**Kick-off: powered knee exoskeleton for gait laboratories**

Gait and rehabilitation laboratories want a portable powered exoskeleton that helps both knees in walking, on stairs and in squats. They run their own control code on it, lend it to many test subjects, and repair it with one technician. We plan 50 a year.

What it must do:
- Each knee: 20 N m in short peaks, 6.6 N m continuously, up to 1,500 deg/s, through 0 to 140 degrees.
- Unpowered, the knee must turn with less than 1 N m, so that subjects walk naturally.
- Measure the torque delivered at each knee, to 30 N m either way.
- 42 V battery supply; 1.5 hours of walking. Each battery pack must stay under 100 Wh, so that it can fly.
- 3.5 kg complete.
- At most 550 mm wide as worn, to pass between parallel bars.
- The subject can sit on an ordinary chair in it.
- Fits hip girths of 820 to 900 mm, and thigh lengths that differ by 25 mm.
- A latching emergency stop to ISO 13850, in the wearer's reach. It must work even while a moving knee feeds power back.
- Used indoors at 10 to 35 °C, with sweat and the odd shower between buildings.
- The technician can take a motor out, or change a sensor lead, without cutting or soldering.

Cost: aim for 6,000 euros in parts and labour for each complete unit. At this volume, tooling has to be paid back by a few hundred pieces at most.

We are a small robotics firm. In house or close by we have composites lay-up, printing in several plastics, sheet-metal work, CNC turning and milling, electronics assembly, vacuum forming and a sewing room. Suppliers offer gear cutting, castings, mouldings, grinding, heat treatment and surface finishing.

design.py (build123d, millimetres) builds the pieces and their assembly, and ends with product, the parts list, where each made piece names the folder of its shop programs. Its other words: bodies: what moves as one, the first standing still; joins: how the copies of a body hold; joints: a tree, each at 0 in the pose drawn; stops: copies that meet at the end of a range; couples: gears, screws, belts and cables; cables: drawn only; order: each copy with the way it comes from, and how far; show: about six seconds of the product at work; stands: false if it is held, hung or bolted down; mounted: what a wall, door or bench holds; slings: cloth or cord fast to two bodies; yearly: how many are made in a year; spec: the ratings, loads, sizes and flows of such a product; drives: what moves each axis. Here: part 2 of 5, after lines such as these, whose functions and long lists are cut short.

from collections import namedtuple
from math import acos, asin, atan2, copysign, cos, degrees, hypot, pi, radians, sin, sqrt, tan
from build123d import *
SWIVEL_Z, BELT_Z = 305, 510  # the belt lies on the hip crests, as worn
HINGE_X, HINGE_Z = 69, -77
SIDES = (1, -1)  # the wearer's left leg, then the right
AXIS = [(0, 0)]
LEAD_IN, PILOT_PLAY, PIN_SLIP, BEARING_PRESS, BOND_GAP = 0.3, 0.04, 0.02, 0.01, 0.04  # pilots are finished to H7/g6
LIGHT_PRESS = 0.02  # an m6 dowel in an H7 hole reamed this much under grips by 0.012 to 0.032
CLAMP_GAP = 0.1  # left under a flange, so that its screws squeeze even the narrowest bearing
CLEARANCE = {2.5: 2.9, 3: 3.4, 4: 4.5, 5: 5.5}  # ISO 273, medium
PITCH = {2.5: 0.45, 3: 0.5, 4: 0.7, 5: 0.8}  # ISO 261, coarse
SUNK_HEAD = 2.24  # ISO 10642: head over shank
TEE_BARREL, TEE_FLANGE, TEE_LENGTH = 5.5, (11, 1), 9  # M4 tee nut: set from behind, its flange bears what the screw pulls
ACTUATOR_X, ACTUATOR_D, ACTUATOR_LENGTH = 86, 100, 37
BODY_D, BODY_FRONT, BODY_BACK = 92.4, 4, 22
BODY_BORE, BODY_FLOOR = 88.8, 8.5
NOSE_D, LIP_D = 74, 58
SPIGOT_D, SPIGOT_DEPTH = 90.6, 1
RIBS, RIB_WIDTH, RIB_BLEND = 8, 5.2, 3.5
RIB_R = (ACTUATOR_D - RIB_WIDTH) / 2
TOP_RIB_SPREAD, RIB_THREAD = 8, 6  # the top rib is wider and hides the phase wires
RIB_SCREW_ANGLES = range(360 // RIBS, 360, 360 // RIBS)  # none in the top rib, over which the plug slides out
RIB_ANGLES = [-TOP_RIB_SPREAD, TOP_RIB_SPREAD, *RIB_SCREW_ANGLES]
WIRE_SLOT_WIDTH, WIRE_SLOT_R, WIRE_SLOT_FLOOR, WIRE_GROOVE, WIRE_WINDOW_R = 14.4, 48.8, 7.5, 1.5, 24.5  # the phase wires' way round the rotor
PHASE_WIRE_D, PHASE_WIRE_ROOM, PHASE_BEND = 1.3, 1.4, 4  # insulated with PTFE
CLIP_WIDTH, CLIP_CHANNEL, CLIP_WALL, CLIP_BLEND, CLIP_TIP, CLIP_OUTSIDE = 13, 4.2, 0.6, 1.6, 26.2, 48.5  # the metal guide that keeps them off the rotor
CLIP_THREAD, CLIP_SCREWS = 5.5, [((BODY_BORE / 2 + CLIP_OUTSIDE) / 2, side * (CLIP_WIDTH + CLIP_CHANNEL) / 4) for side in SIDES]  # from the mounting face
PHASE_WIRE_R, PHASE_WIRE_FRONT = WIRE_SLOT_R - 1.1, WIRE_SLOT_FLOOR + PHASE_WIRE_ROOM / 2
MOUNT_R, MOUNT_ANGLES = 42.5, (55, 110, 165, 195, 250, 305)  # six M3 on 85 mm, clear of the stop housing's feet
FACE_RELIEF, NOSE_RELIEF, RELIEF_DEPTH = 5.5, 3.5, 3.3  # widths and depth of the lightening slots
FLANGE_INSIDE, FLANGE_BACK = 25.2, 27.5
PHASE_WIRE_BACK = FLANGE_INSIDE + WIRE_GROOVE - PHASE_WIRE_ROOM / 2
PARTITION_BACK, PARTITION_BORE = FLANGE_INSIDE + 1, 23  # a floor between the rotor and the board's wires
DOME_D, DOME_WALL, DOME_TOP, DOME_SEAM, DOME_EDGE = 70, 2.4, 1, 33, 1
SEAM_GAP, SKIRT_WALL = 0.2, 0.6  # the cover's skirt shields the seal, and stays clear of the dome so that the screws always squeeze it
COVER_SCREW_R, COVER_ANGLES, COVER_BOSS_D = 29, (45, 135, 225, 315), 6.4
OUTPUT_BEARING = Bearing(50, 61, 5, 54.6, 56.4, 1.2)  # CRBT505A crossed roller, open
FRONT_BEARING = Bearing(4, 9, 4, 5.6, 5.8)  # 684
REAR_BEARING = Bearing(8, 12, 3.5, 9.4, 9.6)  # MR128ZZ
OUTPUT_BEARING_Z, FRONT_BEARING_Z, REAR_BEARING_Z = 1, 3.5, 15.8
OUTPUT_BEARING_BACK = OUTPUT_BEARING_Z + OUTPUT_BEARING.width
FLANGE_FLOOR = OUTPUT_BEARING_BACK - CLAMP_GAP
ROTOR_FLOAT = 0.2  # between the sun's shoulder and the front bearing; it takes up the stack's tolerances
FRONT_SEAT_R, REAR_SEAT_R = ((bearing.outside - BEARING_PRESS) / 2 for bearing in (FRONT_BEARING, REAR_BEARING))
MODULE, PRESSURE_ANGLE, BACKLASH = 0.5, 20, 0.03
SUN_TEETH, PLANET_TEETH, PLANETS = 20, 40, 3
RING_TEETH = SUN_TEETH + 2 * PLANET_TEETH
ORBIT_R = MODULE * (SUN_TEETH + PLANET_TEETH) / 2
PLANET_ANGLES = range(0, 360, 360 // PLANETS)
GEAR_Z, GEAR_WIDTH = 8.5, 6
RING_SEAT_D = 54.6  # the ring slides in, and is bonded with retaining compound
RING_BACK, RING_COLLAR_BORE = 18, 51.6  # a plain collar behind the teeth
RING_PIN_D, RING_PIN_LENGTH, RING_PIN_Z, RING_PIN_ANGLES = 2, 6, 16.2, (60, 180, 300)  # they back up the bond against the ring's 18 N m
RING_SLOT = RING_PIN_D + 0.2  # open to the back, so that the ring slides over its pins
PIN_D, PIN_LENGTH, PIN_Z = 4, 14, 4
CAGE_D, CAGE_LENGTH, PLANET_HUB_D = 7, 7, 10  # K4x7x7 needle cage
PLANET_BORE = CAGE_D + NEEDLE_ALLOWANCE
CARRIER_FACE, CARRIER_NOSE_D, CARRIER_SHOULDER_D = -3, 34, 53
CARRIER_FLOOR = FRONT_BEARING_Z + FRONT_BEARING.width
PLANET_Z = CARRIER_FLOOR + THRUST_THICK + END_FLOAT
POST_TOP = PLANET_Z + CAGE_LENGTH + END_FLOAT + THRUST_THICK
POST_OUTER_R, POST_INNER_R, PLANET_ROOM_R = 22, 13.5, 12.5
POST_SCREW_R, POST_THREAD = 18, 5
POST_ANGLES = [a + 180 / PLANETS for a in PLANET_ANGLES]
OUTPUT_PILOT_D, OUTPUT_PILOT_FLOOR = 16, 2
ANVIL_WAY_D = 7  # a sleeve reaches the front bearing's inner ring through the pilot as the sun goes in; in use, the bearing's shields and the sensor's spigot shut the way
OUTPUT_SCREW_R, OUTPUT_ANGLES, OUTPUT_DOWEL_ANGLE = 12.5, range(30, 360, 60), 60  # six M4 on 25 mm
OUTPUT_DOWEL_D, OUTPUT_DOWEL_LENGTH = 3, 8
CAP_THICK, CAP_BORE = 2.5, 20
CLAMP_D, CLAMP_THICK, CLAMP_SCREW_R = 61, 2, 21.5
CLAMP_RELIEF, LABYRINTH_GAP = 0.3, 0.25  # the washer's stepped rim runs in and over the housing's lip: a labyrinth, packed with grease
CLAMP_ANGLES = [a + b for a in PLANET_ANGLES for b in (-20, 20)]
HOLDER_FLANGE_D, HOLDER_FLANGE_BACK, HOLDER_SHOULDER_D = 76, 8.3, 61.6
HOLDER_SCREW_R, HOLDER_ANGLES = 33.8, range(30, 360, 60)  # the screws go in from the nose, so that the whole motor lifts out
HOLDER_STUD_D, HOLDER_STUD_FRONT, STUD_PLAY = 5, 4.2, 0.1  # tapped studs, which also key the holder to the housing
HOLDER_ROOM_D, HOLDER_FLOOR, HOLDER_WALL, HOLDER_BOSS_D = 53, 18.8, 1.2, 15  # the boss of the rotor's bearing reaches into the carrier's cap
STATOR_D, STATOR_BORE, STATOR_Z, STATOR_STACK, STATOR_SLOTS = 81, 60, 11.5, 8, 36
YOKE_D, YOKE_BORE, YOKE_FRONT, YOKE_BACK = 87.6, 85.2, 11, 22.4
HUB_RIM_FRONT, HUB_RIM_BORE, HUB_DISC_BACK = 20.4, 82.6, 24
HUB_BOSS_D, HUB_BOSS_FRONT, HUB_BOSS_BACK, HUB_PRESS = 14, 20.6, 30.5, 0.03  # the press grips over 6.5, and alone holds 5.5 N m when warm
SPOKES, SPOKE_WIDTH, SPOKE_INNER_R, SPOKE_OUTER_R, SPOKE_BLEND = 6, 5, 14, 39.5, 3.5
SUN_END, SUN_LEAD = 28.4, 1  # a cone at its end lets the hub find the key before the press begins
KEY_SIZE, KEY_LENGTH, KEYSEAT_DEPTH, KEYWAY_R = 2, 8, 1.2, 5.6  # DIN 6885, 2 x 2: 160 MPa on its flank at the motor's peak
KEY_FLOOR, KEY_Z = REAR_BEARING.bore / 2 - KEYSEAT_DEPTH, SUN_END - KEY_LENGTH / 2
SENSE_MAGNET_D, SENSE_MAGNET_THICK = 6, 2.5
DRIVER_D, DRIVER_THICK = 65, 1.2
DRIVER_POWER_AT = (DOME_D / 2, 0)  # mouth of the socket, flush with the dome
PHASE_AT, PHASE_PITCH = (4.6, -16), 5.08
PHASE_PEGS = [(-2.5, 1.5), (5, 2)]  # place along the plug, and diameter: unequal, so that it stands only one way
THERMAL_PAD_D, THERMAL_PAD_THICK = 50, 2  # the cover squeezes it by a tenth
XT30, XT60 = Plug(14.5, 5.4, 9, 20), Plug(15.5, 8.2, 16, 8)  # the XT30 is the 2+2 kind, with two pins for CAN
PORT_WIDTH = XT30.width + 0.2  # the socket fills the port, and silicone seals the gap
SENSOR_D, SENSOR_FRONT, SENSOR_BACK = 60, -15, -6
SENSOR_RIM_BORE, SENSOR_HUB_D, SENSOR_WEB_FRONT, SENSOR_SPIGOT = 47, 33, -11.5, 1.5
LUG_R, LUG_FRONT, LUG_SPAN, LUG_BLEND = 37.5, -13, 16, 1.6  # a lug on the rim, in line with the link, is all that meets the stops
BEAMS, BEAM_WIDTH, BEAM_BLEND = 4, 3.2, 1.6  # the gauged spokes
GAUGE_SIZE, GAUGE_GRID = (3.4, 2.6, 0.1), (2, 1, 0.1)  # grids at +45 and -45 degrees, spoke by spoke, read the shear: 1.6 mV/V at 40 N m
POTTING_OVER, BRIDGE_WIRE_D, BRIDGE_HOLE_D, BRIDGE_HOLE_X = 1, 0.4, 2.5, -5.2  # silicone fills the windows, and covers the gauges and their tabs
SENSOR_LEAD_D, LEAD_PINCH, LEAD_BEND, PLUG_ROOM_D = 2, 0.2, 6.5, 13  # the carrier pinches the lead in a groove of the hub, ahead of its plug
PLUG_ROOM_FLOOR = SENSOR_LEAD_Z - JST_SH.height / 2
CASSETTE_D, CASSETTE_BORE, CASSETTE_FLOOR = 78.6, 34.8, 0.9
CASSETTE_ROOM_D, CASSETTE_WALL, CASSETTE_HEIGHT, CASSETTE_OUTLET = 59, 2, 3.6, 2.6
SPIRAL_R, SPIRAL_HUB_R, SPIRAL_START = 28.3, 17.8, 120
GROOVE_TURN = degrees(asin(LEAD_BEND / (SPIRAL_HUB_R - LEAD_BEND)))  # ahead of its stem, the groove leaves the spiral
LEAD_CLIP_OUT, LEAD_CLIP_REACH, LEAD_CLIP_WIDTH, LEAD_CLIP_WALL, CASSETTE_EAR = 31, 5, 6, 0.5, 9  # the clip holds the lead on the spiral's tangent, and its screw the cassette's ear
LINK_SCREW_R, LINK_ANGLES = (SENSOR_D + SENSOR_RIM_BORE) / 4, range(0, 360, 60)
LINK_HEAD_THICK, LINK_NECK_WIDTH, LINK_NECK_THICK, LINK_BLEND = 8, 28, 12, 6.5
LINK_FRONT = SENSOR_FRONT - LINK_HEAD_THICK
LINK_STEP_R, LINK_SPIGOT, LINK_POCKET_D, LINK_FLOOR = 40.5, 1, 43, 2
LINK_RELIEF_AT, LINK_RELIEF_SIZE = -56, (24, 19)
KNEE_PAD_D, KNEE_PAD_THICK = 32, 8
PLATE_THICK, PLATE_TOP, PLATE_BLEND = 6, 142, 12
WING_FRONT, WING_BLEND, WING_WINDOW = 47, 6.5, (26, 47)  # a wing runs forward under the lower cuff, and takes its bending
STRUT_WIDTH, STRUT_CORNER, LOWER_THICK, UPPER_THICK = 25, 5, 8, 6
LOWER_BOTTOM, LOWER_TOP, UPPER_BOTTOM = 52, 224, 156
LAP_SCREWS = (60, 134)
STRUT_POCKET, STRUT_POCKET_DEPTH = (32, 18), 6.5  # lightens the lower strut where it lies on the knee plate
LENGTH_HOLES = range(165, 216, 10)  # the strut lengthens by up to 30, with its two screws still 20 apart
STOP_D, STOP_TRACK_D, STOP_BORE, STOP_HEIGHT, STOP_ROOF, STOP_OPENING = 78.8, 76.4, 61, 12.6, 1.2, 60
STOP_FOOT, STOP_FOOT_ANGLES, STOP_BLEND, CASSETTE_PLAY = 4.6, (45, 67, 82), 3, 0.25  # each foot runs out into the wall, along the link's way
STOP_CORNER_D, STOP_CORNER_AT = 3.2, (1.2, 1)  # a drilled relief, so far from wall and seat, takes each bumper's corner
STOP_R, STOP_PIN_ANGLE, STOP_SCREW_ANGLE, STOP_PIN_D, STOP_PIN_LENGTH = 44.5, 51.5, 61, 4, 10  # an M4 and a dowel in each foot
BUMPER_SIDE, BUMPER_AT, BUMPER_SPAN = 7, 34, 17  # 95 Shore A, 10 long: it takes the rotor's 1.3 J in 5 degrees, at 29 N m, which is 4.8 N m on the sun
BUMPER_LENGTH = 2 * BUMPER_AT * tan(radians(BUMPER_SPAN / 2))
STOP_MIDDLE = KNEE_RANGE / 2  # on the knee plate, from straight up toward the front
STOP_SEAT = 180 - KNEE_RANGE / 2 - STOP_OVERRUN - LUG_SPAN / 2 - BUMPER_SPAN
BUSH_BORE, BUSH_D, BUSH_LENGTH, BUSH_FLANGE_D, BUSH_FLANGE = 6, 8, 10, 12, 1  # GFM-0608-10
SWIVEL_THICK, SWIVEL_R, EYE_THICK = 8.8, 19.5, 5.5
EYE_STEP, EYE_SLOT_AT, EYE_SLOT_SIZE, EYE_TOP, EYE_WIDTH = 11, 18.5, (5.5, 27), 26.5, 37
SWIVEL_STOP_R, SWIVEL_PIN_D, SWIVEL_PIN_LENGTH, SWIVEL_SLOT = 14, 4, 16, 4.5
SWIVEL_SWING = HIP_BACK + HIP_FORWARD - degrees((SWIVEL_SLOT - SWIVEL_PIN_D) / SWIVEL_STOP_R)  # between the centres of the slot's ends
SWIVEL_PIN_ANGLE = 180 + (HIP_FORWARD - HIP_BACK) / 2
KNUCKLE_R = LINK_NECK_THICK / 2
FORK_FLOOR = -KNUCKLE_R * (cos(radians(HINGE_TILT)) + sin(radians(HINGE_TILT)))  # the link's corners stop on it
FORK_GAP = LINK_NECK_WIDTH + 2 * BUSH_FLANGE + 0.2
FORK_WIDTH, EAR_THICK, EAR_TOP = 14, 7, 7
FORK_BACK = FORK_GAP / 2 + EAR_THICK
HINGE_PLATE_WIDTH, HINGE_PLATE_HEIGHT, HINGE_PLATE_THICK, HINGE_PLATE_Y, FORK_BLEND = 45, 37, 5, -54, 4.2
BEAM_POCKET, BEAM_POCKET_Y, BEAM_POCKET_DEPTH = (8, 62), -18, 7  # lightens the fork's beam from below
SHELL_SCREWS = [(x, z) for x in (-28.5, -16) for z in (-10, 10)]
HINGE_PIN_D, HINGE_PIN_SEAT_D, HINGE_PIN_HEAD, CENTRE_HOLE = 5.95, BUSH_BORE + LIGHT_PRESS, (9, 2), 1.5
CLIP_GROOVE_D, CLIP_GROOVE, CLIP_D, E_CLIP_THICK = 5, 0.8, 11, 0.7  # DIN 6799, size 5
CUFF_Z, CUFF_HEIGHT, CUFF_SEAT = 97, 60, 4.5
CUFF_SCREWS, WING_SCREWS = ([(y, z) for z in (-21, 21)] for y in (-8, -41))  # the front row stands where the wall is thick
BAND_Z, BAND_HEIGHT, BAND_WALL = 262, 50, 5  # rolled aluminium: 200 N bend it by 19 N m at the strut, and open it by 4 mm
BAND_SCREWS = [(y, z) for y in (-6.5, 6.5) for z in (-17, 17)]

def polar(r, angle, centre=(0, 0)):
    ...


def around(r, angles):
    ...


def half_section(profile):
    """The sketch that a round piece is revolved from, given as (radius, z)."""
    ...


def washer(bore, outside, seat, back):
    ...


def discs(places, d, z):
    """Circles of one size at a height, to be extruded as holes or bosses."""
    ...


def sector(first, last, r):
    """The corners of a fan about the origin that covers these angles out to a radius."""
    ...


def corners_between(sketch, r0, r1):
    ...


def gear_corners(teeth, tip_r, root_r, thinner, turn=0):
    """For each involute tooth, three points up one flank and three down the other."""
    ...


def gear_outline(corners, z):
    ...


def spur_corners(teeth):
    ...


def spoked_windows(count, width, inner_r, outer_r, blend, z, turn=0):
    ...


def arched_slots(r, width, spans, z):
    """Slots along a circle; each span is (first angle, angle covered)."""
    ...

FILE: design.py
# ================================================================ half sections of the round pieces
HOUSING = [(LIP_D / 2, 0), ((NOSE_D - PILOT_PLAY) / 2, 0, LEAD_IN), ((NOSE_D - PILOT_PLAY) / 2, BODY_FRONT), (ACTUATOR_D / 2, BODY_FRONT), (ACTUATOR_D / 2, BODY_BACK),
           (SPIGOT_D / 2, BODY_BACK, 0.2), (SPIGOT_D / 2, BODY_BACK - SPIGOT_DEPTH - 0.2), (BODY_BORE / 2, BODY_BACK - SPIGOT_DEPTH - 0.2), (BODY_BORE / 2, BODY_FLOOR),
           (HOLDER_FLANGE_D / 2, BODY_FLOOR, LEAD_IN), (HOLDER_FLANGE_D / 2, FLANGE_FLOOR), (OUTPUT_BEARING.outside / 2, FLANGE_FLOOR, LEAD_IN),
           (OUTPUT_BEARING.outside / 2, OUTPUT_BEARING_Z), (LIP_D / 2, OUTPUT_BEARING_Z)]
DOME_BORE, DOME_TURNED_R = DOME_D - 2 * DOME_WALL, COVER_SCREW_R - COVER_BOSS_D / 2 - 0.5
REAR_HOUSING = [(BODY_BORE / 2, BODY_BACK - SPIGOT_DEPTH), ((SPIGOT_D - PILOT_PLAY) / 2, BODY_BACK - SPIGOT_DEPTH, LEAD_IN), ((SPIGOT_D - PILOT_PLAY) / 2, BODY_BACK),
                (ACTUATOR_D / 2, BODY_BACK), (ACTUATOR_D / 2, FLANGE_BACK), (DOME_D / 2, FLANGE_BACK), (DOME_D / 2, DOME_SEAM),
                (DOME_TURNED_R, DOME_SEAM), (DOME_TURNED_R, PARTITION_BACK), (PARTITION_BORE / 2, PARTITION_BACK), (PARTITION_BORE / 2, FLANGE_INSIDE), (BODY_BORE / 2, FLANGE_INSIDE)]
DRIVER_BACK = DOME_SEAM + DRIVER_THICK
DRIVER_COVER = [(DOME_D / 2 - SKIRT_WALL, DOME_SEAM + SEAM_GAP), (DOME_D / 2, DOME_SEAM + SEAM_GAP, 0.2), (DOME_D / 2, ACTUATOR_LENGTH, DOME_EDGE), (0, ACTUATOR_LENGTH), (0, DRIVER_BACK),
                (DOME_D / 2 - SKIRT_WALL, DRIVER_BACK)]
HOLDER_BACK, REAR_BEARING_BACK = HOLDER_FLOOR + HOLDER_WALL, REAR_BEARING_Z + REAR_BEARING.width
RING_HOLDER = [(RING_SEAT_D / 2, OUTPUT_BEARING_BACK, 1), ((HOLDER_FLANGE_D - PILOT_PLAY) / 2, OUTPUT_BEARING_BACK, LEAD_IN), ((HOLDER_FLANGE_D - PILOT_PLAY) / 2, HOLDER_FLANGE_BACK),
               (HOLDER_SHOULDER_D / 2, HOLDER_FLANGE_BACK), (HOLDER_SHOULDER_D / 2, STATOR_Z), ((STATOR_BORE - BOND_GAP) / 2, STATOR_Z), ((STATOR_BORE - BOND_GAP) / 2, HOLDER_BACK, 0.5),
               (REAR_BEARING.outside / 2 - 0.8, HOLDER_BACK), (REAR_BEARING.outside / 2 - 0.8, REAR_BEARING_BACK), (REAR_SEAT_R, REAR_BEARING_BACK), (REAR_SEAT_R, REAR_BEARING_Z, LEAD_IN),
               (HOLDER_BOSS_D / 2, REAR_BEARING_Z), (HOLDER_BOSS_D / 2, HOLDER_FLOOR), (HOLDER_ROOM_D / 2, HOLDER_FLOOR), (HOLDER_ROOM_D / 2, RING_BACK), (RING_SEAT_D / 2, RING_BACK)]
RING_TIP_R, RING_ROOT_R = MODULE * (RING_TEETH / 2 - 0.9), MODULE * (RING_TEETH / 2 + 1.25)
RING_GAPS = gear_corners(RING_TEETH, RING_ROOT_R, RING_TIP_R, -BACKLASH, 180 / RING_TEETH)
RING_GEAR = [(RING_TIP_R, GEAR_Z), ((RING_SEAT_D - BOND_GAP) / 2, GEAR_Z, LEAD_IN), ((RING_SEAT_D - BOND_GAP) / 2, RING_BACK, LEAD_IN),
             (RING_COLLAR_BORE / 2, RING_BACK), (RING_COLLAR_BORE / 2, GEAR_Z + GEAR_WIDTH), (RING_TIP_R, GEAR_Z + GEAR_WIDTH)]
SUN_TIP_R, SUN_NECK_R = MODULE * (SUN_TEETH / 2 + 1), MODULE * (SUN_TEETH / 2 - 1.25) - 0.05
SUN_TEETH_Z, SUN_SHOULDER = (PLANET_Z, PLANET_Z + CAGE_LENGTH), CARRIER_FLOOR + ROTOR_FLOAT
SUN_GEAR = [(0, FRONT_BEARING_Z), (FRONT_BEARING.bore / 2, FRONT_BEARING_Z, LEAD_IN), (FRONT_BEARING.bore / 2, SUN_SHOULDER), (FRONT_BEARING.inner / 2 - 0.1, SUN_SHOULDER),
            (FRONT_BEARING.inner / 2 - 0.1, SUN_TEETH_Z[0]), (SUN_TIP_R, SUN_TEETH_Z[0]), (SUN_TIP_R, SUN_TEETH_Z[1]), (SUN_NECK_R, SUN_TEETH_Z[1]), (SUN_NECK_R, REAR_BEARING_Z),
            (REAR_BEARING.bore / 2, REAR_BEARING_Z), (REAR_BEARING.bore / 2, SUN_END - SUN_LEAD), (REAR_BEARING.bore / 2 - LEAD_IN, SUN_END), (0, SUN_END)]
PLANET_TIP_R, PLANET_STEP = MODULE * (PLANET_TEETH / 2 + 1), (CAGE_LENGTH - GEAR_WIDTH) / 2
PLANET = [(PLANET_BORE / 2, 0, 0.2), (PLANET_HUB_D / 2, 0), (PLANET_HUB_D / 2, PLANET_STEP), (PLANET_TIP_R, PLANET_STEP), (PLANET_TIP_R, PLANET_STEP + GEAR_WIDTH),
          (PLANET_HUB_D / 2, PLANET_STEP + GEAR_WIDTH), (PLANET_HUB_D / 2, CAGE_LENGTH), (PLANET_BORE / 2, CAGE_LENGTH, 0.2)]
CARRIER = [(ANVIL_WAY_D / 2, OUTPUT_PILOT_FLOOR), (OUTPUT_PILOT_D / 2, OUTPUT_PILOT_FLOOR), (OUTPUT_PILOT_D / 2, CARRIER_FACE, LEAD_IN), ((CARRIER_NOSE_D - 0.1) / 2, CARRIER_FACE, LEAD_IN),
           ((CARRIER_NOSE_D - 0.1) / 2, OUTPUT_BEARING_Z + CLAMP_GAP), (OUTPUT_BEARING.bore / 2, OUTPUT_BEARING_Z + CLAMP_GAP, LEAD_IN), (OUTPUT_BEARING.bore / 2, OUTPUT_BEARING_BACK),
           (CARRIER_SHOULDER_D / 2, OUTPUT_BEARING_BACK), (CARRIER_SHOULDER_D / 2, CARRIER_FLOOR), (POST_OUTER_R, CARRIER_FLOOR), (POST_OUTER_R, POST_TOP),
           (POST_INNER_R, POST_TOP), (POST_INNER_R, CARRIER_FLOOR), (FRONT_SEAT_R, CARRIER_FLOOR, LEAD_IN), (FRONT_SEAT_R, FRONT_BEARING_Z), (ANVIL_WAY_D / 2, FRONT_BEARING_Z)]
CARRIER_CAP = washer(CAP_BORE, 2 * POST_OUTER_R, POST_TOP, POST_TOP + CAP_THICK)
CLAMP_FRONT, CLAMP_STEP, CLAMP_IN_LIP = OUTPUT_BEARING_Z - CLAMP_THICK, OUTPUT_BEARING_Z - CLAMP_RELIEF, LIP_D / 2 - LABYRINTH_GAP
CLAMP_WASHER = [(CARRIER_NOSE_D / 2, OUTPUT_BEARING_Z, LEAD_IN), (OUTPUT_BEARING.inner / 2, OUTPUT_BEARING_Z), (OUTPUT_BEARING.inner / 2, CLAMP_STEP), (CLAMP_IN_LIP, CLAMP_STEP),
                (CLAMP_IN_LIP, -LABYRINTH_GAP), (CLAMP_D / 2, -LABYRINTH_GAP), (CLAMP_D / 2, CLAMP_FRONT), (CARRIER_NOSE_D / 2, CLAMP_FRONT)]
HUB_BORE = REAR_BEARING.bore - HUB_PRESS
ROTOR_HUB = [(HUB_RIM_BORE / 2, HUB_RIM_FRONT), ((YOKE_BORE - BOND_GAP) / 2, HUB_RIM_FRONT, LEAD_IN), ((YOKE_BORE - BOND_GAP) / 2, YOKE_BACK), (YOKE_D / 2, YOKE_BACK), (YOKE_D / 2, HUB_DISC_BACK, 2 * LEAD_IN),
             (HUB_BOSS_D / 2, HUB_DISC_BACK), (HUB_BOSS_D / 2, HUB_BOSS_BACK, LEAD_IN),
             (SENSE_MAGNET_D / 2 + 0.05, HUB_BOSS_BACK), (SENSE_MAGNET_D / 2 + 0.05, SUN_END), (HUB_BORE / 2, SUN_END), (HUB_BORE / 2, HUB_BOSS_FRONT, LEAD_IN),
             (HUB_BOSS_D / 2, HUB_BOSS_FRONT), (HUB_BOSS_D / 2, YOKE_BACK), (HUB_RIM_BORE / 2, YOKE_BACK)]
TORQUE_SENSOR = [(0, SENSOR_WEB_FRONT), (SENSOR_RIM_BORE / 2, SENSOR_WEB_FRONT), (SENSOR_RIM_BORE / 2, SENSOR_FRONT, LEAD_IN), (SENSOR_D / 2, SENSOR_FRONT, LEAD_IN), (SENSOR_D / 2, SENSOR_BACK),
                 (SENSOR_HUB_D / 2, SENSOR_BACK), (SENSOR_HUB_D / 2, CARRIER_FACE, LEAD_IN), ((OUTPUT_PILOT_D - PILOT_PLAY) / 2, CARRIER_FACE),
                 ((OUTPUT_PILOT_D - PILOT_PLAY) / 2, CARRIER_FACE + SENSOR_SPIGOT, LEAD_IN), (PLUG_ROOM_D / 2, CARRIER_FACE + SENSOR_SPIGOT), (PLUG_ROOM_D / 2, PLUG_ROOM_FLOOR), (0, PLUG_ROOM_FLOOR)]
GROOVE_Z = -2 * FORK_BACK - 0.05
PIN_TIP = GROOVE_Z - 3
HINGE_PIN = [(0, PIN_TIP + CENTRE_HOLE), (CENTRE_HOLE * tan(radians(30)), PIN_TIP), (HINGE_PIN_D / 2, PIN_TIP, 0.5), (HINGE_PIN_D / 2, GROOVE_Z - CLIP_GROOVE), (CLIP_GROOVE_D / 2, GROOVE_Z - CLIP_GROOVE), (CLIP_GROOVE_D / 2, GROOVE_Z),
             (HINGE_PIN_D / 2, GROOVE_Z), (HINGE_PIN_D / 2, 1 - EAR_THICK), (HINGE_PIN_SEAT_D / 2, 1.5 - EAR_THICK), (HINGE_PIN_SEAT_D / 2, 0), (HINGE_PIN_HEAD[0] / 2, 0), (HINGE_PIN_HEAD[0] / 2, HINGE_PIN_HEAD[1]), (0, HINGE_PIN_HEAD[1])]


# ================================================================ the actuator's pieces
def ribbed_outline(z):
    """The body with its eight round ribs, which the red flange follows."""
    body_r, to_body, to_rib = BODY_D / 2, BODY_D / 2 + RIB_BLEND, RIB_WIDTH / 2 + RIB_BLEND
    spread = degrees(acos((to_body**2 + RIB_R**2 - to_rib**2) / (2 * to_body * RIB_R)))
    ribs = [RIB_ANGLES[:2], *([a, a] for a in RIB_ANGLES[2:])]

    def flank(angle, way):
        """Where a rib's round end meets its blend, and where the blend meets the body."""
        centre, blend = Vector(polar(RIB_R, angle)), Vector(polar(to_body, angle + way * spread))
        return centre + (blend - centre) * (RIB_WIDTH / 2 / to_rib), Vector(polar(body_r, angle + way * spread))

    with BuildSketch(Plane.XY.offset(z)) as outline:
        with BuildLine():
            for (first, last), following in zip(ribs, ribs[1:] + ribs[:1]):
                (rise, foot), (fall, heel) = flank(first, -1), flank(last, 1)
                RadiusArc(foot, rise, RIB_BLEND)
                RadiusArc(rise, polar(ACTUATOR_D / 2, first), -RIB_WIDTH / 2)
                if first != last:
                    RadiusArc(*around(ACTUATOR_D / 2, (first, last)), -ACTUATOR_D / 2)
                RadiusArc(polar(ACTUATOR_D / 2, last), fall, -RIB_WIDTH / 2)
                RadiusArc(fall, heel, RIB_BLEND)
                RadiusArc(heel, flank(following[0], -1)[1], -body_r)
        make_face()
    return outline.sketch


def outside_ribs(z):
    with BuildSketch(Plane.XY.offset(z)) as waste:
        Circle(ACTUATOR_D)
        add(ribbed_outline(0), mode=Mode.SUBTRACT)
    return waste.sketch


def wire_slot(z, inner_r=BODY_BORE / 2 - 6):
    with BuildSketch(Plane.XY.offset(z)) as slot:
        with Locations(((inner_r + WIRE_SLOT_R) / 2, 0)):
            RectangleRounded(WIRE_SLOT_R - inner_r, WIRE_SLOT_WIDTH, 1.6)
    return slot.sketch


def face_reliefs():
    spans = [(first + 9, second - first - 18) for first, second in zip(MOUNT_ANGLES, MOUNT_ANGLES[1:])]
    return arched_slots(MOUNT_R - 0.5, FACE_RELIEF, [(14, MOUNT_ANGLES[0] - 23), *spans, (MOUNT_ANGLES[-1] + 9, MOUNT_ANGLES[0] - 23)], BODY_FRONT)


def nose_reliefs():
    return arched_slots(HOLDER_SCREW_R, NOSE_RELIEF, [(a + 10, 40) for a in HOLDER_ANGLES], 0)


def make_housing():
    with BuildPart() as housing:
        revolve(half_section([(r + 1 if r == ACTUATOR_D / 2 else r, *rest) for r, *rest in HOUSING]), Axis.Z)
        extrude(outside_ribs(0), BODY_BACK, mode=Mode.SUBTRACT)
        extrude(wire_slot(WIRE_SLOT_FLOOR), BODY_BACK, mode=Mode.SUBTRACT)
        add(sunk_holes(CLIP_SCREWS, 2.5, BODY_FRONT, flip=True), mode=Mode.SUBTRACT)
        extrude(face_reliefs(), RELIEF_DEPTH, mode=Mode.SUBTRACT)
        extrude(nose_reliefs(), RELIEF_DEPTH + 1, mode=Mode.SUBTRACT)
        extrude(discs(around(MOUNT_R, MOUNT_ANGLES), 3, BODY_FRONT), BODY_FLOOR - BODY_FRONT, mode=Mode.SUBTRACT)
        add(sunk_holes(around(HOLDER_SCREW_R, HOLDER_ANGLES), 2.5, 0, flip=True), mode=Mode.SUBTRACT)
        extrude(discs(around(HOLDER_SCREW_R, HOLDER_ANGLES), HOLDER_STUD_D + STUD_PLAY, FLANGE_FLOOR), HOLDER_STUD_FRONT - OUTPUT_BEARING_BACK - STUD_PLAY, mode=Mode.SUBTRACT)
        extrude(discs(around(RIB_R, RIB_SCREW_ANGLES), 2.5, BODY_BACK), -RIB_THREAD, mode=Mode.SUBTRACT)
        extrude(discs(around(RIB_R, RIB_SCREW_ANGLES), 2.5 - PITCH[2.5], BODY_BACK), -RIB_THREAD - 1.5, mode=Mode.SUBTRACT)
    return housing.part


def driver_room(z):
    """The room inside the dome, between the four bosses that carry the board."""
    with BuildSketch(Plane.XY.offset(z)) as room:
        Circle(DOME_BORE / 2)
        for angle in COVER_ANGLES:
            with Locations(polar(COVER_SCREW_R + COVER_BOSS_D / 2, angle)):
                SlotCenterToCenter(COVER_BOSS_D, COVER_BOSS_D, rotation=angle, mode=Mode.SUBTRACT)
        fillet(corners_between(room, DOME_BORE / 2 - 0.01, DOME_BORE / 2 + 0.01), 2.6)
    return room.sketch


def phase_pegs():
    """Place and diameter of the holes that the motor's plug stands in."""
    return [((PHASE_AT[0], along - PHASE_AT[1]), d) for along, d in PHASE_PEGS]


def make_rear_housing():
    with BuildPart() as rear:
        revolve(half_section([(r + 1 if r == ACTUATOR_D / 2 else r, *rest) for r, *rest in REAR_HOUSING]), Axis.Z)
        extrude(outside_ribs(BODY_BACK), FLANGE_BACK, mode=Mode.SUBTRACT)
        extrude(driver_room(PARTITION_BACK), DOME_SEAM, mode=Mode.SUBTRACT)
        with Locations((*DRIVER_POWER_AT, FLANGE_BACK)):  # the port
            Box(XT30.socket, PORT_WIDTH, DOME_SEAM, align=(Align.CENTER, Align.CENTER, Align.MIN), mode=Mode.SUBTRACT)
        extrude(wire_slot(FLANGE_INSIDE + WIRE_GROOVE, WIRE_WINDOW_R), -BODY_BACK, mode=Mode.SUBTRACT)
        extrude(discs(around(RIB_R, RIB_SCREW_ANGLES), CLEARANCE[2.5], BODY_BACK), DOME_SEAM, mode=Mode.SUBTRACT)
        extrude(discs(around(COVER_SCREW_R, COVER_ANGLES), 2.5, FLANGE_INSIDE), DOME_SEAM, mode=Mode.SUBTRACT)
        for place, d in phase_pegs():
            extrude(discs([place], d, FLANGE_INSIDE), DOME_SEAM, mode=Mode.SUBTRACT)
    return rear.part


def sunk_holes(places, size, z, flip=False):
    """Clearance holes with ISO 10642 countersinks in the face at z, to be subtracted."""
    hole_r, head_r, way = CLEARANCE[size] / 2, SUNK_HEAD * size / 2, 1 if flip else -1
    with BuildPart() as one:
        revolve(half_section([(0, z), (head_r, z), (hole_r, z + way * (head_r - hole_r)), (hole_r, z + way * 5), (0, z + way * 5)]), Axis.Z)
    return [Pos(*place) * one.part for place in places]


def make_driver_cover():
    with BuildPart() as cover:
        revolve(half_section(DRIVER_COVER), Axis.Z)
        extrude(driver_room(DOME_SEAM), ACTUATOR_LENGTH - DOME_TOP - DOME_SEAM, mode=Mode.SUBTRACT)
        add(sunk_holes(around(COVER_SCREW_R, COVER_ANGLES), 2.5, ACTUATOR_LENGTH), mode=Mode.SUBTRACT)
    return cover.part


def make_thermal_pad():
    """Leads the board's heat into the cover, and keeps its soldered leads off the metal."""
    with BuildPart() as pad:
        extrude(discs([(0, 0)], THERMAL_PAD_D, 0), THERMAL_PAD_THICK)
    return pad.part


def ring_pin_places(r):
    """On the ring pins' axes, at a radius, with z pointing inward."""
    return [Rot(0, 0, angle) * Location((r, 0, RING_PIN_Z), (0, -90, 0)) for angle in RING_PIN_ANGLES]


def make_ring_holder():
    with BuildPart() as holder:
        revolve(half_section(RING_HOLDER), Axis.Z)
        extrude(discs(around(HOLDER_SCREW_R, HOLDER_ANGLES), HOLDER_STUD_D, HOLDER_STUD_FRONT), OUTPUT_BEARING_BACK - HOLDER_STUD_FRONT)
        extrude(discs(around(HOLDER_SCREW_R, HOLDER_ANGLES), 2.5, HOLDER_STUD_FRONT), STATOR_Z, mode=Mode.SUBTRACT)
        with Locations(*ring_pin_places(RING_SEAT_D / 2)):
            Cylinder((RING_PIN_D - LIGHT_PRESS) / 2, RING_PIN_LENGTH, mode=Mode.SUBTRACT)
    return holder.part


def ring_slots():
    with BuildSketch(Plane.XY.offset(RING_PIN_Z - RING_SLOT / 2)) as slots:
        with PolarLocations(RING_SEAT_D / 2, len(RING_PIN_ANGLES), RING_PIN_ANGLES[0]):
            SlotOverall(RING_PIN_LENGTH, RING_SLOT)
    return slots.sketch


def make_ring_gear():
    with BuildPart() as ring:
        revolve(half_section([(r - 1 if r == RING_TIP_R else r, *rest) for r, *rest in RING_GEAR]), Axis.Z)
        extrude(gear_outline(RING_GAPS, GEAR_Z), GEAR_WIDTH, mode=Mode.SUBTRACT)
        extrude(ring_slots(), RING_BACK, mode=Mode.SUBTRACT)
    return ring.part


def key_plan(longer=0):
    """The key's outline on the floor of its seat; the seat runs on out of the sun's end."""
    with BuildSketch(Plane.YZ.offset(KEY_FLOOR)) as plan:
        with Locations((0, KEY_Z + longer / 2)):
            SlotOverall(KEY_LENGTH + longer, KEY_SIZE, rotation=90)
    return plan.sketch


def hub_keyway():
    with BuildSketch(Plane.XY.offset(HUB_BOSS_FRONT)) as keyway:
        RectangleRounded(KEYWAY_R, KEY_SIZE, 0.8, align=(Align.MIN, Align.CENTER))
    return keyway.sketch

def make_sun_gear():
    with BuildPart() as sun:
        revolve(half_section([(min(r, SUN_NECK_R - 0.1) if r == SUN_TIP_R else r, *rest) for r, *rest in SUN_GEAR]), Axis.Z)
        extrude(gear_outline(spur_corners(SUN_TEETH), SUN_TEETH_Z[0]), CAGE_LENGTH)
        extrude(key_plan(KEY_SIZE), KEY_SIZE, mode=Mode.SUBTRACT)
    return sun.part


def make_planet():
    with BuildPart() as planet:
        revolve(half_section([(min(r, PLANET_TIP_R - 2), *rest) for r, *rest in PLANET]), Axis.Z)
        with BuildSketch(Plane.XY.offset(PLANET_STEP)):
            add(gear_outline(spur_corners(PLANET_TEETH), 0))
            Circle(PLANET_TIP_R - 3, mode=Mode.SUBTRACT)
        extrude(amount=GEAR_WIDTH)
    return planet.part


def make_carrier():
    with BuildPart() as carrier:
        revolve(half_section(CARRIER), Axis.Z)
        extrude(discs(around(ORBIT_R, PLANET_ANGLES), 2 * PLANET_ROOM_R, CARRIER_FLOOR), POST_TOP, mode=Mode.SUBTRACT)
        extrude(discs(around(ORBIT_R, PLANET_ANGLES), PIN_D - LIGHT_PRESS, PIN_Z), POST_TOP, mode=Mode.SUBTRACT)
        extrude(discs(around(ORBIT_R, PLANET_ANGLES), PIN_D - 0.2, PIN_Z), -0.6, mode=Mode.SUBTRACT)
        extrude(discs(around(POST_SCREW_R, POST_ANGLES), 2.5, POST_TOP), -POST_THREAD, mode=Mode.SUBTRACT)
        extrude(discs(around(POST_SCREW_R, POST_ANGLES), 2.5 - PITCH[2.5], POST_TOP), -POST_THREAD - 1.5, mode=Mode.SUBTRACT)
        extrude(discs(around(OUTPUT_SCREW_R, OUTPUT_ANGLES), 4, CARRIER_FLOOR), -POST_TOP, mode=Mode.SUBTRACT)
        extrude(discs(around(CLAMP_SCREW_R, CLAMP_ANGLES), 2.5, CARRIER_FLOOR), -POST_TOP, mode=Mode.SUBTRACT)
        extrude(discs([polar(OUTPUT_SCREW_R, OUTPUT_DOWEL_ANGLE)], OUTPUT_DOWEL_D - LIGHT_PRESS, CARRIER_FACE), OUTPUT_DOWEL_LENGTH / 2, mode=Mode.SUBTRACT)
        extrude(discs([polar(OUTPUT_SCREW_R, OUTPUT_DOWEL_ANGLE)], OUTPUT_DOWEL_D - 0.2, CARRIER_FACE), OUTPUT_DOWEL_LENGTH / 2 + 0.6, mode=Mode.SUBTRACT)
    return carrier.part


def make_carrier_cap():
    with BuildPart() as cap:
        revolve(half_section(CARRIER_CAP), Axis.Z)
        extrude(discs(around(ORBIT_R, PLANET_ANGLES), PIN_D + PIN_SLIP, POST_TOP), CAP_THICK, mode=Mode.SUBTRACT)
        add(sunk_holes(around(POST_SCREW_R, POST_ANGLES), 2.5, POST_TOP + CAP_THICK), mode=Mode.SUBTRACT)
    return cap.part


def make_clamp_washer():
    with BuildPart() as clamp:
        revolve(half_section(CLAMP_WASHER), Axis.Z)
        add(sunk_holes(around(CLAMP_SCREW_R, CLAMP_ANGLES), 2.5, CLAMP_FRONT, flip=True), mode=Mode.SUBTRACT)
    return clamp.part


def rotor_windows():
    return spoked_windows(SPOKES, SPOKE_WIDTH, SPOKE_INNER_R, SPOKE_OUTER_R, SPOKE_BLEND, YOKE_BACK)


def make_rotor_hub():
    with BuildPart() as hub:
        revolve(half_section(ROTOR_HUB), Axis.Z)
        extrude(rotor_windows(), HUB_DISC_BACK - YOKE_BACK, mode=Mode.SUBTRACT)
        extrude(hub_keyway(), SUN_END - HUB_BOSS_FRONT, mode=Mode.SUBTRACT)
    return hub.part


def clip_outline():
    """An L: its leg stands in the housing's slot, and its arm lies over the rotor's back. Its y is the actuator's z."""
    inside, back, under = BODY_BORE / 2, FLANGE_INSIDE + WIRE_GROOVE - 0.1, PHASE_WIRE_BACK - PHASE_WIRE_ROOM / 2 - CLIP_WALL
    with BuildSketch() as outline:
        Polygon((inside, WIRE_SLOT_FLOOR), (CLIP_OUTSIDE, WIRE_SLOT_FLOOR), (CLIP_OUTSIDE, back), (CLIP_TIP, back), (CLIP_TIP, under), (inside, under), align=None)
        fillet(outline.vertices().sort_by_distance((inside, under))[0], CLIP_BLEND)
        fillet(outline.vertices().sort_by_distance((CLIP_OUTSIDE, back))[0], PHASE_BEND)
    return outline.sketch


def clip_channel_floor():
    """What the phase wires are laid round."""
    with BuildSketch() as floor:
        with Locations((PHASE_WIRE_R - PHASE_WIRE_ROOM / 2, PHASE_WIRE_FRONT + PHASE_WIRE_ROOM / 2)):
            RectangleRounded(CLIP_TIP, PHASE_WIRE_BACK - PHASE_WIRE_FRONT - PHASE_WIRE_ROOM, PHASE_BEND - PHASE_WIRE_ROOM / 2, align=(Align.MAX, Align.MIN))
    return floor.sketch


def make_wire_clip():
    """Stands between the rotor and the phase wires, which its channel shuts in against both housings."""
    with BuildPart() as clip:
        extrude(clip_outline(), CLIP_WIDTH / 2, both=True)
        with BuildSketch():
            Rectangle(2 * ACTUATOR_D, 2 * ACTUATOR_D)
            add(clip_channel_floor(), mode=Mode.SUBTRACT)
        extrude(amount=CLIP_CHANNEL / 2, both=True, mode=Mode.SUBTRACT)
        for d, depth in ((2.5, CLIP_THREAD), (2.5 - PITCH[2.5], CLIP_THREAD + 1.5)):
            with BuildSketch(Plane.XZ.offset(-WIRE_SLOT_FLOOR)):
                with Locations(*CLIP_SCREWS):
                    Circle(d / 2)
            extrude(amount=-depth, mode=Mode.SUBTRACT)
    return clip.part


def make_driver_board():
    with BuildPart() as board:
        with BuildSketch():
            Circle(DRIVER_D / 2)
            with Locations(*around(COVER_SCREW_R, COVER_ANGLES)):
                Circle(2.7 / 2, mode=Mode.SUBTRACT)
        extrude(amount=DRIVER_THICK)
    return board.part


# ================================================================ sensor, link and hinge
def sensor_windows():
    return spoked_windows(BEAMS, BEAM_WIDTH, SENSOR_HUB_D / 2, SENSOR_RIM_BORE / 2, BEAM_BLEND, SENSOR_WEB_FRONT, 180 / BEAMS)


def sensor_outline():
    with BuildSketch() as outline:
        Circle(LUG_R)
        Polygon(*sector(180 - LUG_SPAN / 2, 180 + LUG_SPAN / 2, LUG_R), align=None, mode=Mode.INTERSECT)
        Circle(SENSOR_D / 2)
        fillet([v for v in corners_between(outline, 0, SENSOR_D / 2 + 0.01) if v.X < 0], LUG_BLEND)
    return outline.sketch


def lead_groove(way):
    """The middle line of one branch of the hub's groove, from the spiral to the plug's room; each leg uses the branch that it winds into."""
    centre = polar(SPIRAL_HUB_R - LEAD_BEND, -way * GROOVE_TURN)
    return [*(polar(LEAD_BEND, way * (-GROOVE_TURN + (90 + GROOVE_TURN) * k / 12), centre) for k in range(13)), (PLUG_ROOM_D / 2 - 1, 0)]


def make_torque_sensor():
    with BuildPart() as sensor:
        revolve(half_section(TORQUE_SENSOR), Axis.Z)
        with BuildSketch(Plane.XY.offset(LUG_FRONT)):
            add(sensor_outline())
            Circle(LINK_SCREW_R, mode=Mode.SUBTRACT)
        extrude(amount=SENSOR_BACK - LUG_FRONT)
        extrude(sensor_windows(), SENSOR_BACK - SENSOR_WEB_FRONT, mode=Mode.SUBTRACT)
        extrude(discs(around(OUTPUT_SCREW_R, OUTPUT_ANGLES), CLEARANCE[4], 0), SENSOR_FRONT, mode=Mode.SUBTRACT)
        extrude(discs([polar(OUTPUT_SCREW_R, OUTPUT_DOWEL_ANGLE)], OUTPUT_DOWEL_D + PIN_SLIP, 0), SENSOR_FRONT, mode=Mode.SUBTRACT)
        extrude(discs(around(LINK_SCREW_R, LINK_ANGLES), 3, 0), SENSOR_FRONT, mode=Mode.SUBTRACT)
        extrude(discs([(BRIDGE_HOLE_X, 0)], BRIDGE_HOLE_D, PLUG_ROOM_FLOOR), SENSOR_FRONT, mode=Mode.SUBTRACT)
        with BuildSketch(Plane.XY.offset(CARRIER_FACE - SENSOR_LEAD_D + LEAD_PINCH)):
            for way in SIDES:
                *bend, mouth = lead_groove(way)
                SlotArc(Edge.make_three_point_arc(bend[0], bend[len(bend) // 2], bend[-1]), SENSOR_LEAD_D)
            with Locations(mouth):
                Rectangle(bend[-1][0] - mouth[0], SENSOR_LEAD_D, align=(Align.MIN, Align.CENTER))
        extrude(amount=SENSOR_LEAD_D + SENSOR_SPIGOT, mode=Mode.SUBTRACT)
    return sensor.part


def make_gauge_potting():
    with BuildPart() as potting:
        with BuildSketch(Plane.XY.offset(SENSOR_WEB_FRONT)):
            Circle(SENSOR_RIM_BORE / 2)
            Circle(SENSOR_HUB_D / 2, mode=Mode.SUBTRACT)
        extrude(amount=-POTTING_OVER)
        extrude(sensor_windows(), SENSOR_BACK - SENSOR_WEB_FRONT)
        with Locations(*GAUGE_PLACES):
            Box(*GAUGE_SIZE[:2], GAUGE_SIZE[2] + GAUGE_GRID[2], align=(Align.CENTER, Align.CENTER, Align.MIN), mode=Mode.SUBTRACT)
    return potting.part


def make_lead_cassette_right():
    """Lies on the knee plate and shuts its bore; the sensor's back is its lid."""
    with BuildPart() as cassette:
        with BuildSketch():
            Circle(CASSETTE_D / 2)
            with Locations(Location(polar(LEAD_CLIP_REACH / 2 - 1, SPIRAL_START, LEAD_CLIP_AT), SPIRAL_START)):
                RectangleRounded(LEAD_CLIP_REACH + CASSETTE_EAR + 2, CASSETTE_EAR, 3)
            Circle(CASSETTE_BORE / 2, mode=Mode.SUBTRACT)
            with Locations(LEAD_CLIP_SCREW):
                Circle(CLEARANCE[3] / 2, mode=Mode.SUBTRACT)
        extrude(amount=CASSETTE_FLOOR)
        with BuildSketch():
            Circle(CASSETTE_ROOM_D / 2 + CASSETTE_WALL)
            Circle(CASSETTE_ROOM_D / 2, mode=Mode.SUBTRACT)
            with Locations(Location(polar(SPIRAL_R, SPIRAL_START), SPIRAL_START - 90)):
                Rectangle(LEAD_CLIP_OUT, CASSETTE_OUTLET, align=(Align.MIN, Align.CENTER), mode=Mode.SUBTRACT)
        extrude(amount=CASSETTE_HEIGHT)
    return cassette.part


def make_lead_cassette_left():
    return mirror(make_lead_cassette_right(), Plane.XZ)


def link_outline(z):
    with BuildSketch(Plane.XY.offset(z)) as outline:
        Circle(SENSOR_D / 2)
        Rectangle(KNUCKLE_R - HINGE_Z, LINK_NECK_WIDTH, align=(Align.MAX, Align.CENTER))
        fillet([v for v in corners_between(outline, 0, SENSOR_D / 2 + 0.01) if v.X < 0], LINK_BLEND)
    return outline.sketch


def link_relief():
    with BuildSketch(Plane.XY.offset(LINK_FRONT + LINK_FLOOR)) as relief:
        with Locations((LINK_RELIEF_AT, 0)):
            RectangleRounded(*LINK_RELIEF_SIZE, 4.5)
    return relief.sketch


def make_shank_link():
    with BuildPart() as link:
        extrude(link_outline(LINK_FRONT), LINK_NECK_THICK)
        extrude(discs([(0, 0)], 2 * LINK_STEP_R, SENSOR_FRONT), LINK_NECK_THICK, mode=Mode.SUBTRACT)
        extrude(discs([(0, 0)], SENSOR_RIM_BORE - PILOT_PLAY, SENSOR_FRONT), LINK_SPIGOT)
        extrude(discs([(0, 0)], LINK_POCKET_D, LINK_FRONT + LINK_FLOOR), LINK_NECK_THICK, mode=Mode.SUBTRACT)
        extrude(link_relief(), LINK_NECK_THICK, mode=Mode.SUBTRACT)
        extrude(discs(around(LINK_SCREW_R, LINK_ANGLES), CLEARANCE[3], LINK_FRONT), LINK_HEAD_THICK, mode=Mode.SUBTRACT)
        with BuildSketch(Plane.XZ):
            with Locations((HINGE_Z, LINK_FRONT + KNUCKLE_R)):
                Circle(BUSH_D / 2)
        extrude(amount=LINK_NECK_WIDTH, both=True, mode=Mode.SUBTRACT)
    return link.part


def hinge_plan(z):
    """The front plate, with the fork's beam running back from its outer end."""
    with BuildSketch(Plane.XY.offset(z)) as plan:
        with Locations((FORK_WIDTH / 2, HINGE_PLATE_Y - HINGE_PLATE_THICK)):
            Rectangle(HINGE_PLATE_WIDTH, HINGE_PLATE_THICK, align=(Align.MAX, Align.MIN))
            Rectangle(FORK_WIDTH, FORK_BACK - HINGE_PLATE_Y + HINGE_PLATE_THICK, align=(Align.MAX, Align.MIN))
        fillet(plan.vertices().sort_by_distance((-FORK_WIDTH / 2, HINGE_PLATE_Y))[0], FORK_BLEND)
        fillet(plan.vertices().group_by(Axis.Y)[0], 1.5)
    return plan.sketch


def beam_pocket():
    with BuildSketch(Plane.XY.offset(-HINGE_PLATE_HEIGHT / 2)) as pocket:
        with Locations((0, BEAM_POCKET_Y)):
            RectangleRounded(*BEAM_POCKET, 3.5)
    return pocket.sketch


FORK_STEPS = [(HINGE_PLATE_Y, -FORK_BACK, FORK_FLOOR), (-FORK_BACK, FORK_BACK + 1, EAR_TOP), (-FORK_GAP / 2, FORK_GAP / 2, FORK_FLOOR)]  # from y, to y, floor


def make_hinge_plate_left():
    with BuildPart() as plate:
        extrude(hinge_plan(0), HINGE_PLATE_HEIGHT / 2, both=True)
        with BuildSketch(Plane.YZ):
            for front, back, floor in FORK_STEPS:
                with Locations((front, floor)):
                    Rectangle(back - front, HINGE_PLATE_HEIGHT, align=Align.MIN)
        extrude(amount=HINGE_PLATE_WIDTH, both=True, mode=Mode.SUBTRACT)
        extrude(beam_pocket(), BEAM_POCKET_DEPTH, mode=Mode.SUBTRACT)
        with BuildSketch(Plane.XZ):
            Circle(BUSH_BORE / 2)
        extrude(amount=FORK_BACK, both=True, mode=Mode.SUBTRACT)
        with BuildSketch(Plane.XZ.offset(-HINGE_PLATE_Y)):
            with Locations(*SHELL_SCREWS):
                Circle(CLEARANCE[4] / 2)
        extrude(amount=HINGE_PLATE_THICK, mode=Mode.SUBTRACT)
    return plate.part


def make_hinge_plate_right():
    return mirror(make_hinge_plate_left(), Plane.YZ)


def make_hinge_pin():
    with BuildPart() as pin:
        revolve(half_section(HINGE_PIN), Axis.Z)
    return pin.part


def make_knee_pad():
    with BuildPart() as pad:
        extrude(discs([(0, 0)], KNEE_PAD_D, 0), KNEE_PAD_THICK)
    return pad.part


# ================================================================ thigh frame: each plate's own x points up
CUFF_HOLES, WING_HOLES = ([(CUFF_Z + z, -y) for y, z in screws] for screws in (CUFF_SCREWS, WING_SCREWS))  # y points forward
STRUT_CUFF_HOLES = [(z, side * y) for z, y in CUFF_HOLES for side in SIDES]  # the lower strut serves both legs
BAND_HOLES = [(BAND_Z + z, y) for y, z in BAND_SCREWS]
SWIVEL_PIN_AT = polar(SWIVEL_STOP_R, SWIVEL_PIN_ANGLE, (SWIVEL_Z, 0))
STOP_PINS, STOP_SCREWS = (around(STOP_R, (STOP_MIDDLE + way * angle for way in SIDES)) for angle in (STOP_PIN_ANGLE, STOP_SCREW_ANGLE))
LEAD_CLIP_AT = polar(LEAD_CLIP_OUT, SPIRAL_START - 90, polar(SPIRAL_R, SPIRAL_START))
LEAD_CLIP_SCREW = polar(LEAD_CLIP_REACH, SPIRAL_START, LEAD_CLIP_AT)


def on_centre(heights):
    return [(z, 0) for z in heights]


def knee_plate_outline():
    with BuildSketch() as outline:
        Circle(ACTUATOR_D / 2)
        RectangleRounded(PLATE_TOP, STRUT_WIDTH, STRUT_CORNER, align=(Align.MIN, Align.CENTER))
        with Locations((CUFF_Z, 0)):
            RectangleRounded(CUFF_HEIGHT, WING_FRONT, STRUT_CORNER, align=(Align.CENTER, Align.MIN))
        fillet([v for v in corners_between(outline, 0, ACTUATOR_D / 2 + 0.01) if v.X > 0], PLATE_BLEND)
        fillet([outline.vertices().sort_by_distance((CUFF_Z + way * CUFF_HEIGHT / 2, STRUT_WIDTH / 2))[0] for way in SIDES], WING_BLEND)
    return outline.sketch


def wing_window():
    with BuildSketch() as window:
        with Locations((CUFF_Z, (WING_FRONT - STRUT_WIDTH / 2) / 2)):
            RectangleRounded(*WING_WINDOW, WING_BLEND)
    return window.sketch


def make_knee_plate():
    with BuildPart() as plate:
        extrude(knee_plate_outline(), PLATE_THICK)
        for places, d in (([(0, 0)], NOSE_D), (around(MOUNT_R, MOUNT_ANGLES), CLEARANCE[3]), (STOP_PINS, STOP_PIN_D - LIGHT_PRESS),
                          (STOP_SCREWS, 4), ([LEAD_CLIP_SCREW], 3), (on_centre(LAP_SCREWS), CLEARANCE[5]), (CUFF_HOLES + WING_HOLES, CLEARANCE[4])):
            extrude(discs(places, d, 0), PLATE_THICK, mode=Mode.SUBTRACT)
        extrude(wing_window(), PLATE_THICK, mode=Mode.SUBTRACT)
        chamfer(plate.edges().filter_by(GeomType.CIRCLE).filter_by(lambda e: abs(e.radius - NOSE_D / 2) < 0.01), LEAD_IN)
    return plate.part


def lower_strut_outline():
    with BuildSketch() as outline:
        with Locations((LOWER_BOTTOM, 0)):
            RectangleRounded(LOWER_TOP - LOWER_BOTTOM, STRUT_WIDTH, STRUT_CORNER, align=(Align.MIN, Align.CENTER))
    return outline.sketch


def strut_pocket():
    with BuildSketch() as pocket:
        with Locations((CUFF_Z, 0)):
            RectangleRounded(*STRUT_POCKET, 4.5)
    return pocket.sketch


def make_lower_strut():
    with BuildPart() as strut:
        extrude(lower_strut_outline(), LOWER_THICK)
        extrude(strut_pocket(), STRUT_POCKET_DEPTH, mode=Mode.SUBTRACT)
        extrude(discs(on_centre([*LAP_SCREWS, *LENGTH_HOLES]), 5, 0), LOWER_THICK, mode=Mode.SUBTRACT)
        extrude(discs(STRUT_CUFF_HOLES, CLEARANCE[4], 0), LOWER_THICK, mode=Mode.SUBTRACT)
    return strut.part


def upper_strut_outline():
    with BuildSketch() as outline:
        with Locations((UPPER_BOTTOM, 0)):
            Rectangle(SWIVEL_Z - UPPER_BOTTOM, STRUT_WIDTH, align=(Align.MIN, Align.CENTER))
        fillet(outline.vertices().group_by(Axis.X)[0], STRUT_CORNER)
        with Locations((SWIVEL_Z, 0)):
            Circle(STRUT_WIDTH / 2)
    return outline.sketch


def make_upper_strut():
    with BuildPart() as strut:
        extrude(upper_strut_outline(), UPPER_THICK)
        for places, d in ((on_centre(LENGTH_HOLES), CLEARANCE[5]), (BAND_HOLES, CLEARANCE[4]), ([(SWIVEL_Z, 0)], 5), ([SWIVEL_PIN_AT], SWIVEL_PIN_D - LIGHT_PRESS)):
            extrude(discs(places, d, 0), UPPER_THICK, mode=Mode.SUBTRACT)
    return strut.part


def swivel_outline():
    with BuildSketch() as outline:
        Circle(SWIVEL_R)
        with Locations((EYE_TOP, 0)):
            RectangleRounded(EYE_TOP, EYE_WIDTH, 3, align=(Align.MAX, Align.CENTER))
        fillet([v for v in corners_between(outline, SWIVEL_R - 0.01, SWIVEL_R + 0.01) if v.X > 0], 6)
    return outline.sketch


def swivel_slots():
    """The arched slot of the stop pin, and the eye of the side strap."""
    with BuildSketch() as slots:
        add(arched_slots(SWIVEL_STOP_R, SWIVEL_SLOT, [(180 - SWIVEL_SWING / 2, SWIVEL_SWING)], 0))
        with Locations((EYE_SLOT_AT, 0)):
            RectangleRounded(*EYE_SLOT_SIZE, 1.6)
    return slots.sketch


def make_strap_swivel():
    with BuildPart() as swivel:
        extrude(swivel_outline(), SWIVEL_THICK)
        with Locations((EYE_STEP, 0, EYE_THICK)):
            Box(EYE_TOP, 2 * EYE_WIDTH, SWIVEL_THICK, align=(Align.MIN, Align.CENTER, Align.MIN), mode=Mode.SUBTRACT)
        extrude(swivel_slots(), SWIVEL_THICK, mode=Mode.SUBTRACT)
        extrude(discs([(0, 0)], BUSH_D, 0), SWIVEL_THICK, mode=Mode.SUBTRACT)
    return swivel.part


def stop_wall():
    with BuildSketch() as wall:
        Circle(STOP_D / 2)
        Circle(STOP_BORE / 2, mode=Mode.SUBTRACT)
        Polygon(*sector(-STOP_OPENING, STOP_OPENING, STOP_D), align=None, mode=Mode.SUBTRACT)
        fillet(wall.vertices().group_by(Axis.X)[-1], STOP_ROOF)
    return wall.sketch


def stop_outline():
    toe, heel, run_out = STOP_FOOT_ANGLES
    with BuildSketch() as outline:
        for way in SIDES:
            Polygon(*[(0, 0), *around(ACTUATOR_D, (way * toe, way * (toe + heel) / 2)), polar(ACTUATOR_D / 2, way * heel), polar(STOP_D / 2 - 0.1, way * run_out)][::way], align=None)
        Circle(ACTUATOR_D / 2, mode=Mode.INTERSECT)
        Circle(STOP_D / 2)
        Circle(STOP_BORE / 2, mode=Mode.SUBTRACT)
        Polygon(*sector(-toe, toe, ACTUATOR_D), align=None, mode=Mode.SUBTRACT)
        fillet(corners_between(outline, ACTUATOR_D / 2 - 0.01, ACTUATOR_D), STOP_BLEND)
        fillet([v for v in corners_between(outline, STOP_D / 2 - 0.01, STOP_D / 2 + 0.01) if v.X > 0], 2 * STOP_BLEND)
    return outline.sketch


def stop_track():
    """The room of lug and bumpers."""
    with BuildSketch() as track:
        Circle(STOP_TRACK_D / 2)
        Polygon(*sector(-STOP_SEAT, STOP_SEAT, STOP_D), align=None, mode=Mode.SUBTRACT)
        Circle(STOP_BORE / 2 - 4, mode=Mode.SUBTRACT)
    return track.sketch


STOP_CORNERS = [polar(STOP_CORNER_AT[1], way * (STOP_SEAT + 90), polar(STOP_TRACK_D / 2 - STOP_CORNER_AT[0], way * STOP_SEAT)) for way in SIDES]
CASSETTE_SEATS = [(CASSETTE_D + 2 * CASSETTE_PLAY, CASSETTE_FLOOR + 0.1), (CASSETTE_ROOM_D + 2 * (CASSETTE_WALL + CASSETTE_PLAY), CASSETTE_HEIGHT + 0.4)]  # diameter and depth


def make_stop_housing():
    """Its roof lies flat under the link, so that nothing closes on a finger or on cloth; its rim centres and traps the cassette."""
    with BuildPart() as housing:
        extrude(stop_outline(), STOP_FOOT)
        extrude(stop_wall(), STOP_HEIGHT)
        extrude(stop_track(), STOP_HEIGHT - STOP_ROOF, mode=Mode.SUBTRACT)
        extrude(discs(STOP_CORNERS, STOP_CORNER_D, 0), STOP_HEIGHT - STOP_ROOF, mode=Mode.SUBTRACT)
        for d, depth in CASSETTE_SEATS:
            extrude(discs(AXIS, d, 0), depth, mode=Mode.SUBTRACT)
        for angle, d in ((STOP_PIN_ANGLE, STOP_PIN_D + PIN_SLIP), (STOP_SCREW_ANGLE, CLEARANCE[4])):
            extrude(discs(around(STOP_R, (angle, -angle)), d, 0), STOP_FOOT, mode=Mode.SUBTRACT)
    return housing.part


def make_stop_bumper():
    """Its x points away from the knee's axis."""
    with BuildPart() as bumper:
        with BuildSketch(Plane.XZ):
            Polygon(*[(x, way * (BUMPER_AT + x) * BUMPER_LENGTH / 2 / BUMPER_AT) for way in SIDES for x in (way * BUMPER_SIDE / 2, -way * BUMPER_SIDE / 2)], align=None)
        extrude(amount=BUMPER_SIDE / 2, both=True)
    return bumper.part


# ================================================================ cuffs and shell
def tip_corners(plane, tip, taper, tip_height, height):
    """The two corners that a cuff's free end loses; tip and taper are measured along the plane's x."""
    rise = (height - tip_height) / 2
    with BuildSketch(plane) as corners:
        for side in SIDES:
            Polygon(*[(tip + taper * x, side * (tip_height / 2 + rise * z)) for x, z in ((-0.2, -0.2), (1.2, 1.2), (-0.2, 1.2))][::side], align=None)
    return corners.sketch


def tip_edges(cuff, faces, end):
    return [cuff.edges().filter_by(Axis.Z).sort_by_distance((*face[end][:2], 0))[0] for face in faces]


def tee_holes(plane, places, wall, behind):
    """Holes for tee nuts through a wall that lies behind a plane, with room for their flanges."""
    with BuildPart() as holes:
        with BuildSketch(plane):
            with Locations(*places):
                Circle(TEE_BARREL / 2)
        extrude(amount=-wall)
        with BuildSketch(plane.offset(-wall)):
            with Locations(*places):
                Circle(TEE_FLANGE[0] / 2 + 0.2)
        extrude(amount=-behind)
    return holes.part


def slot_plane(wheel, heading, z=0):
    """Just inside a wall that follows a wheel, and facing out through it."""
    return Plane((*polar(wheel[2] - 1, heading - 90, wheel), z), x_dir=(*polar(1, heading), 0), z_dir=(*polar(1, heading - 90), 0))
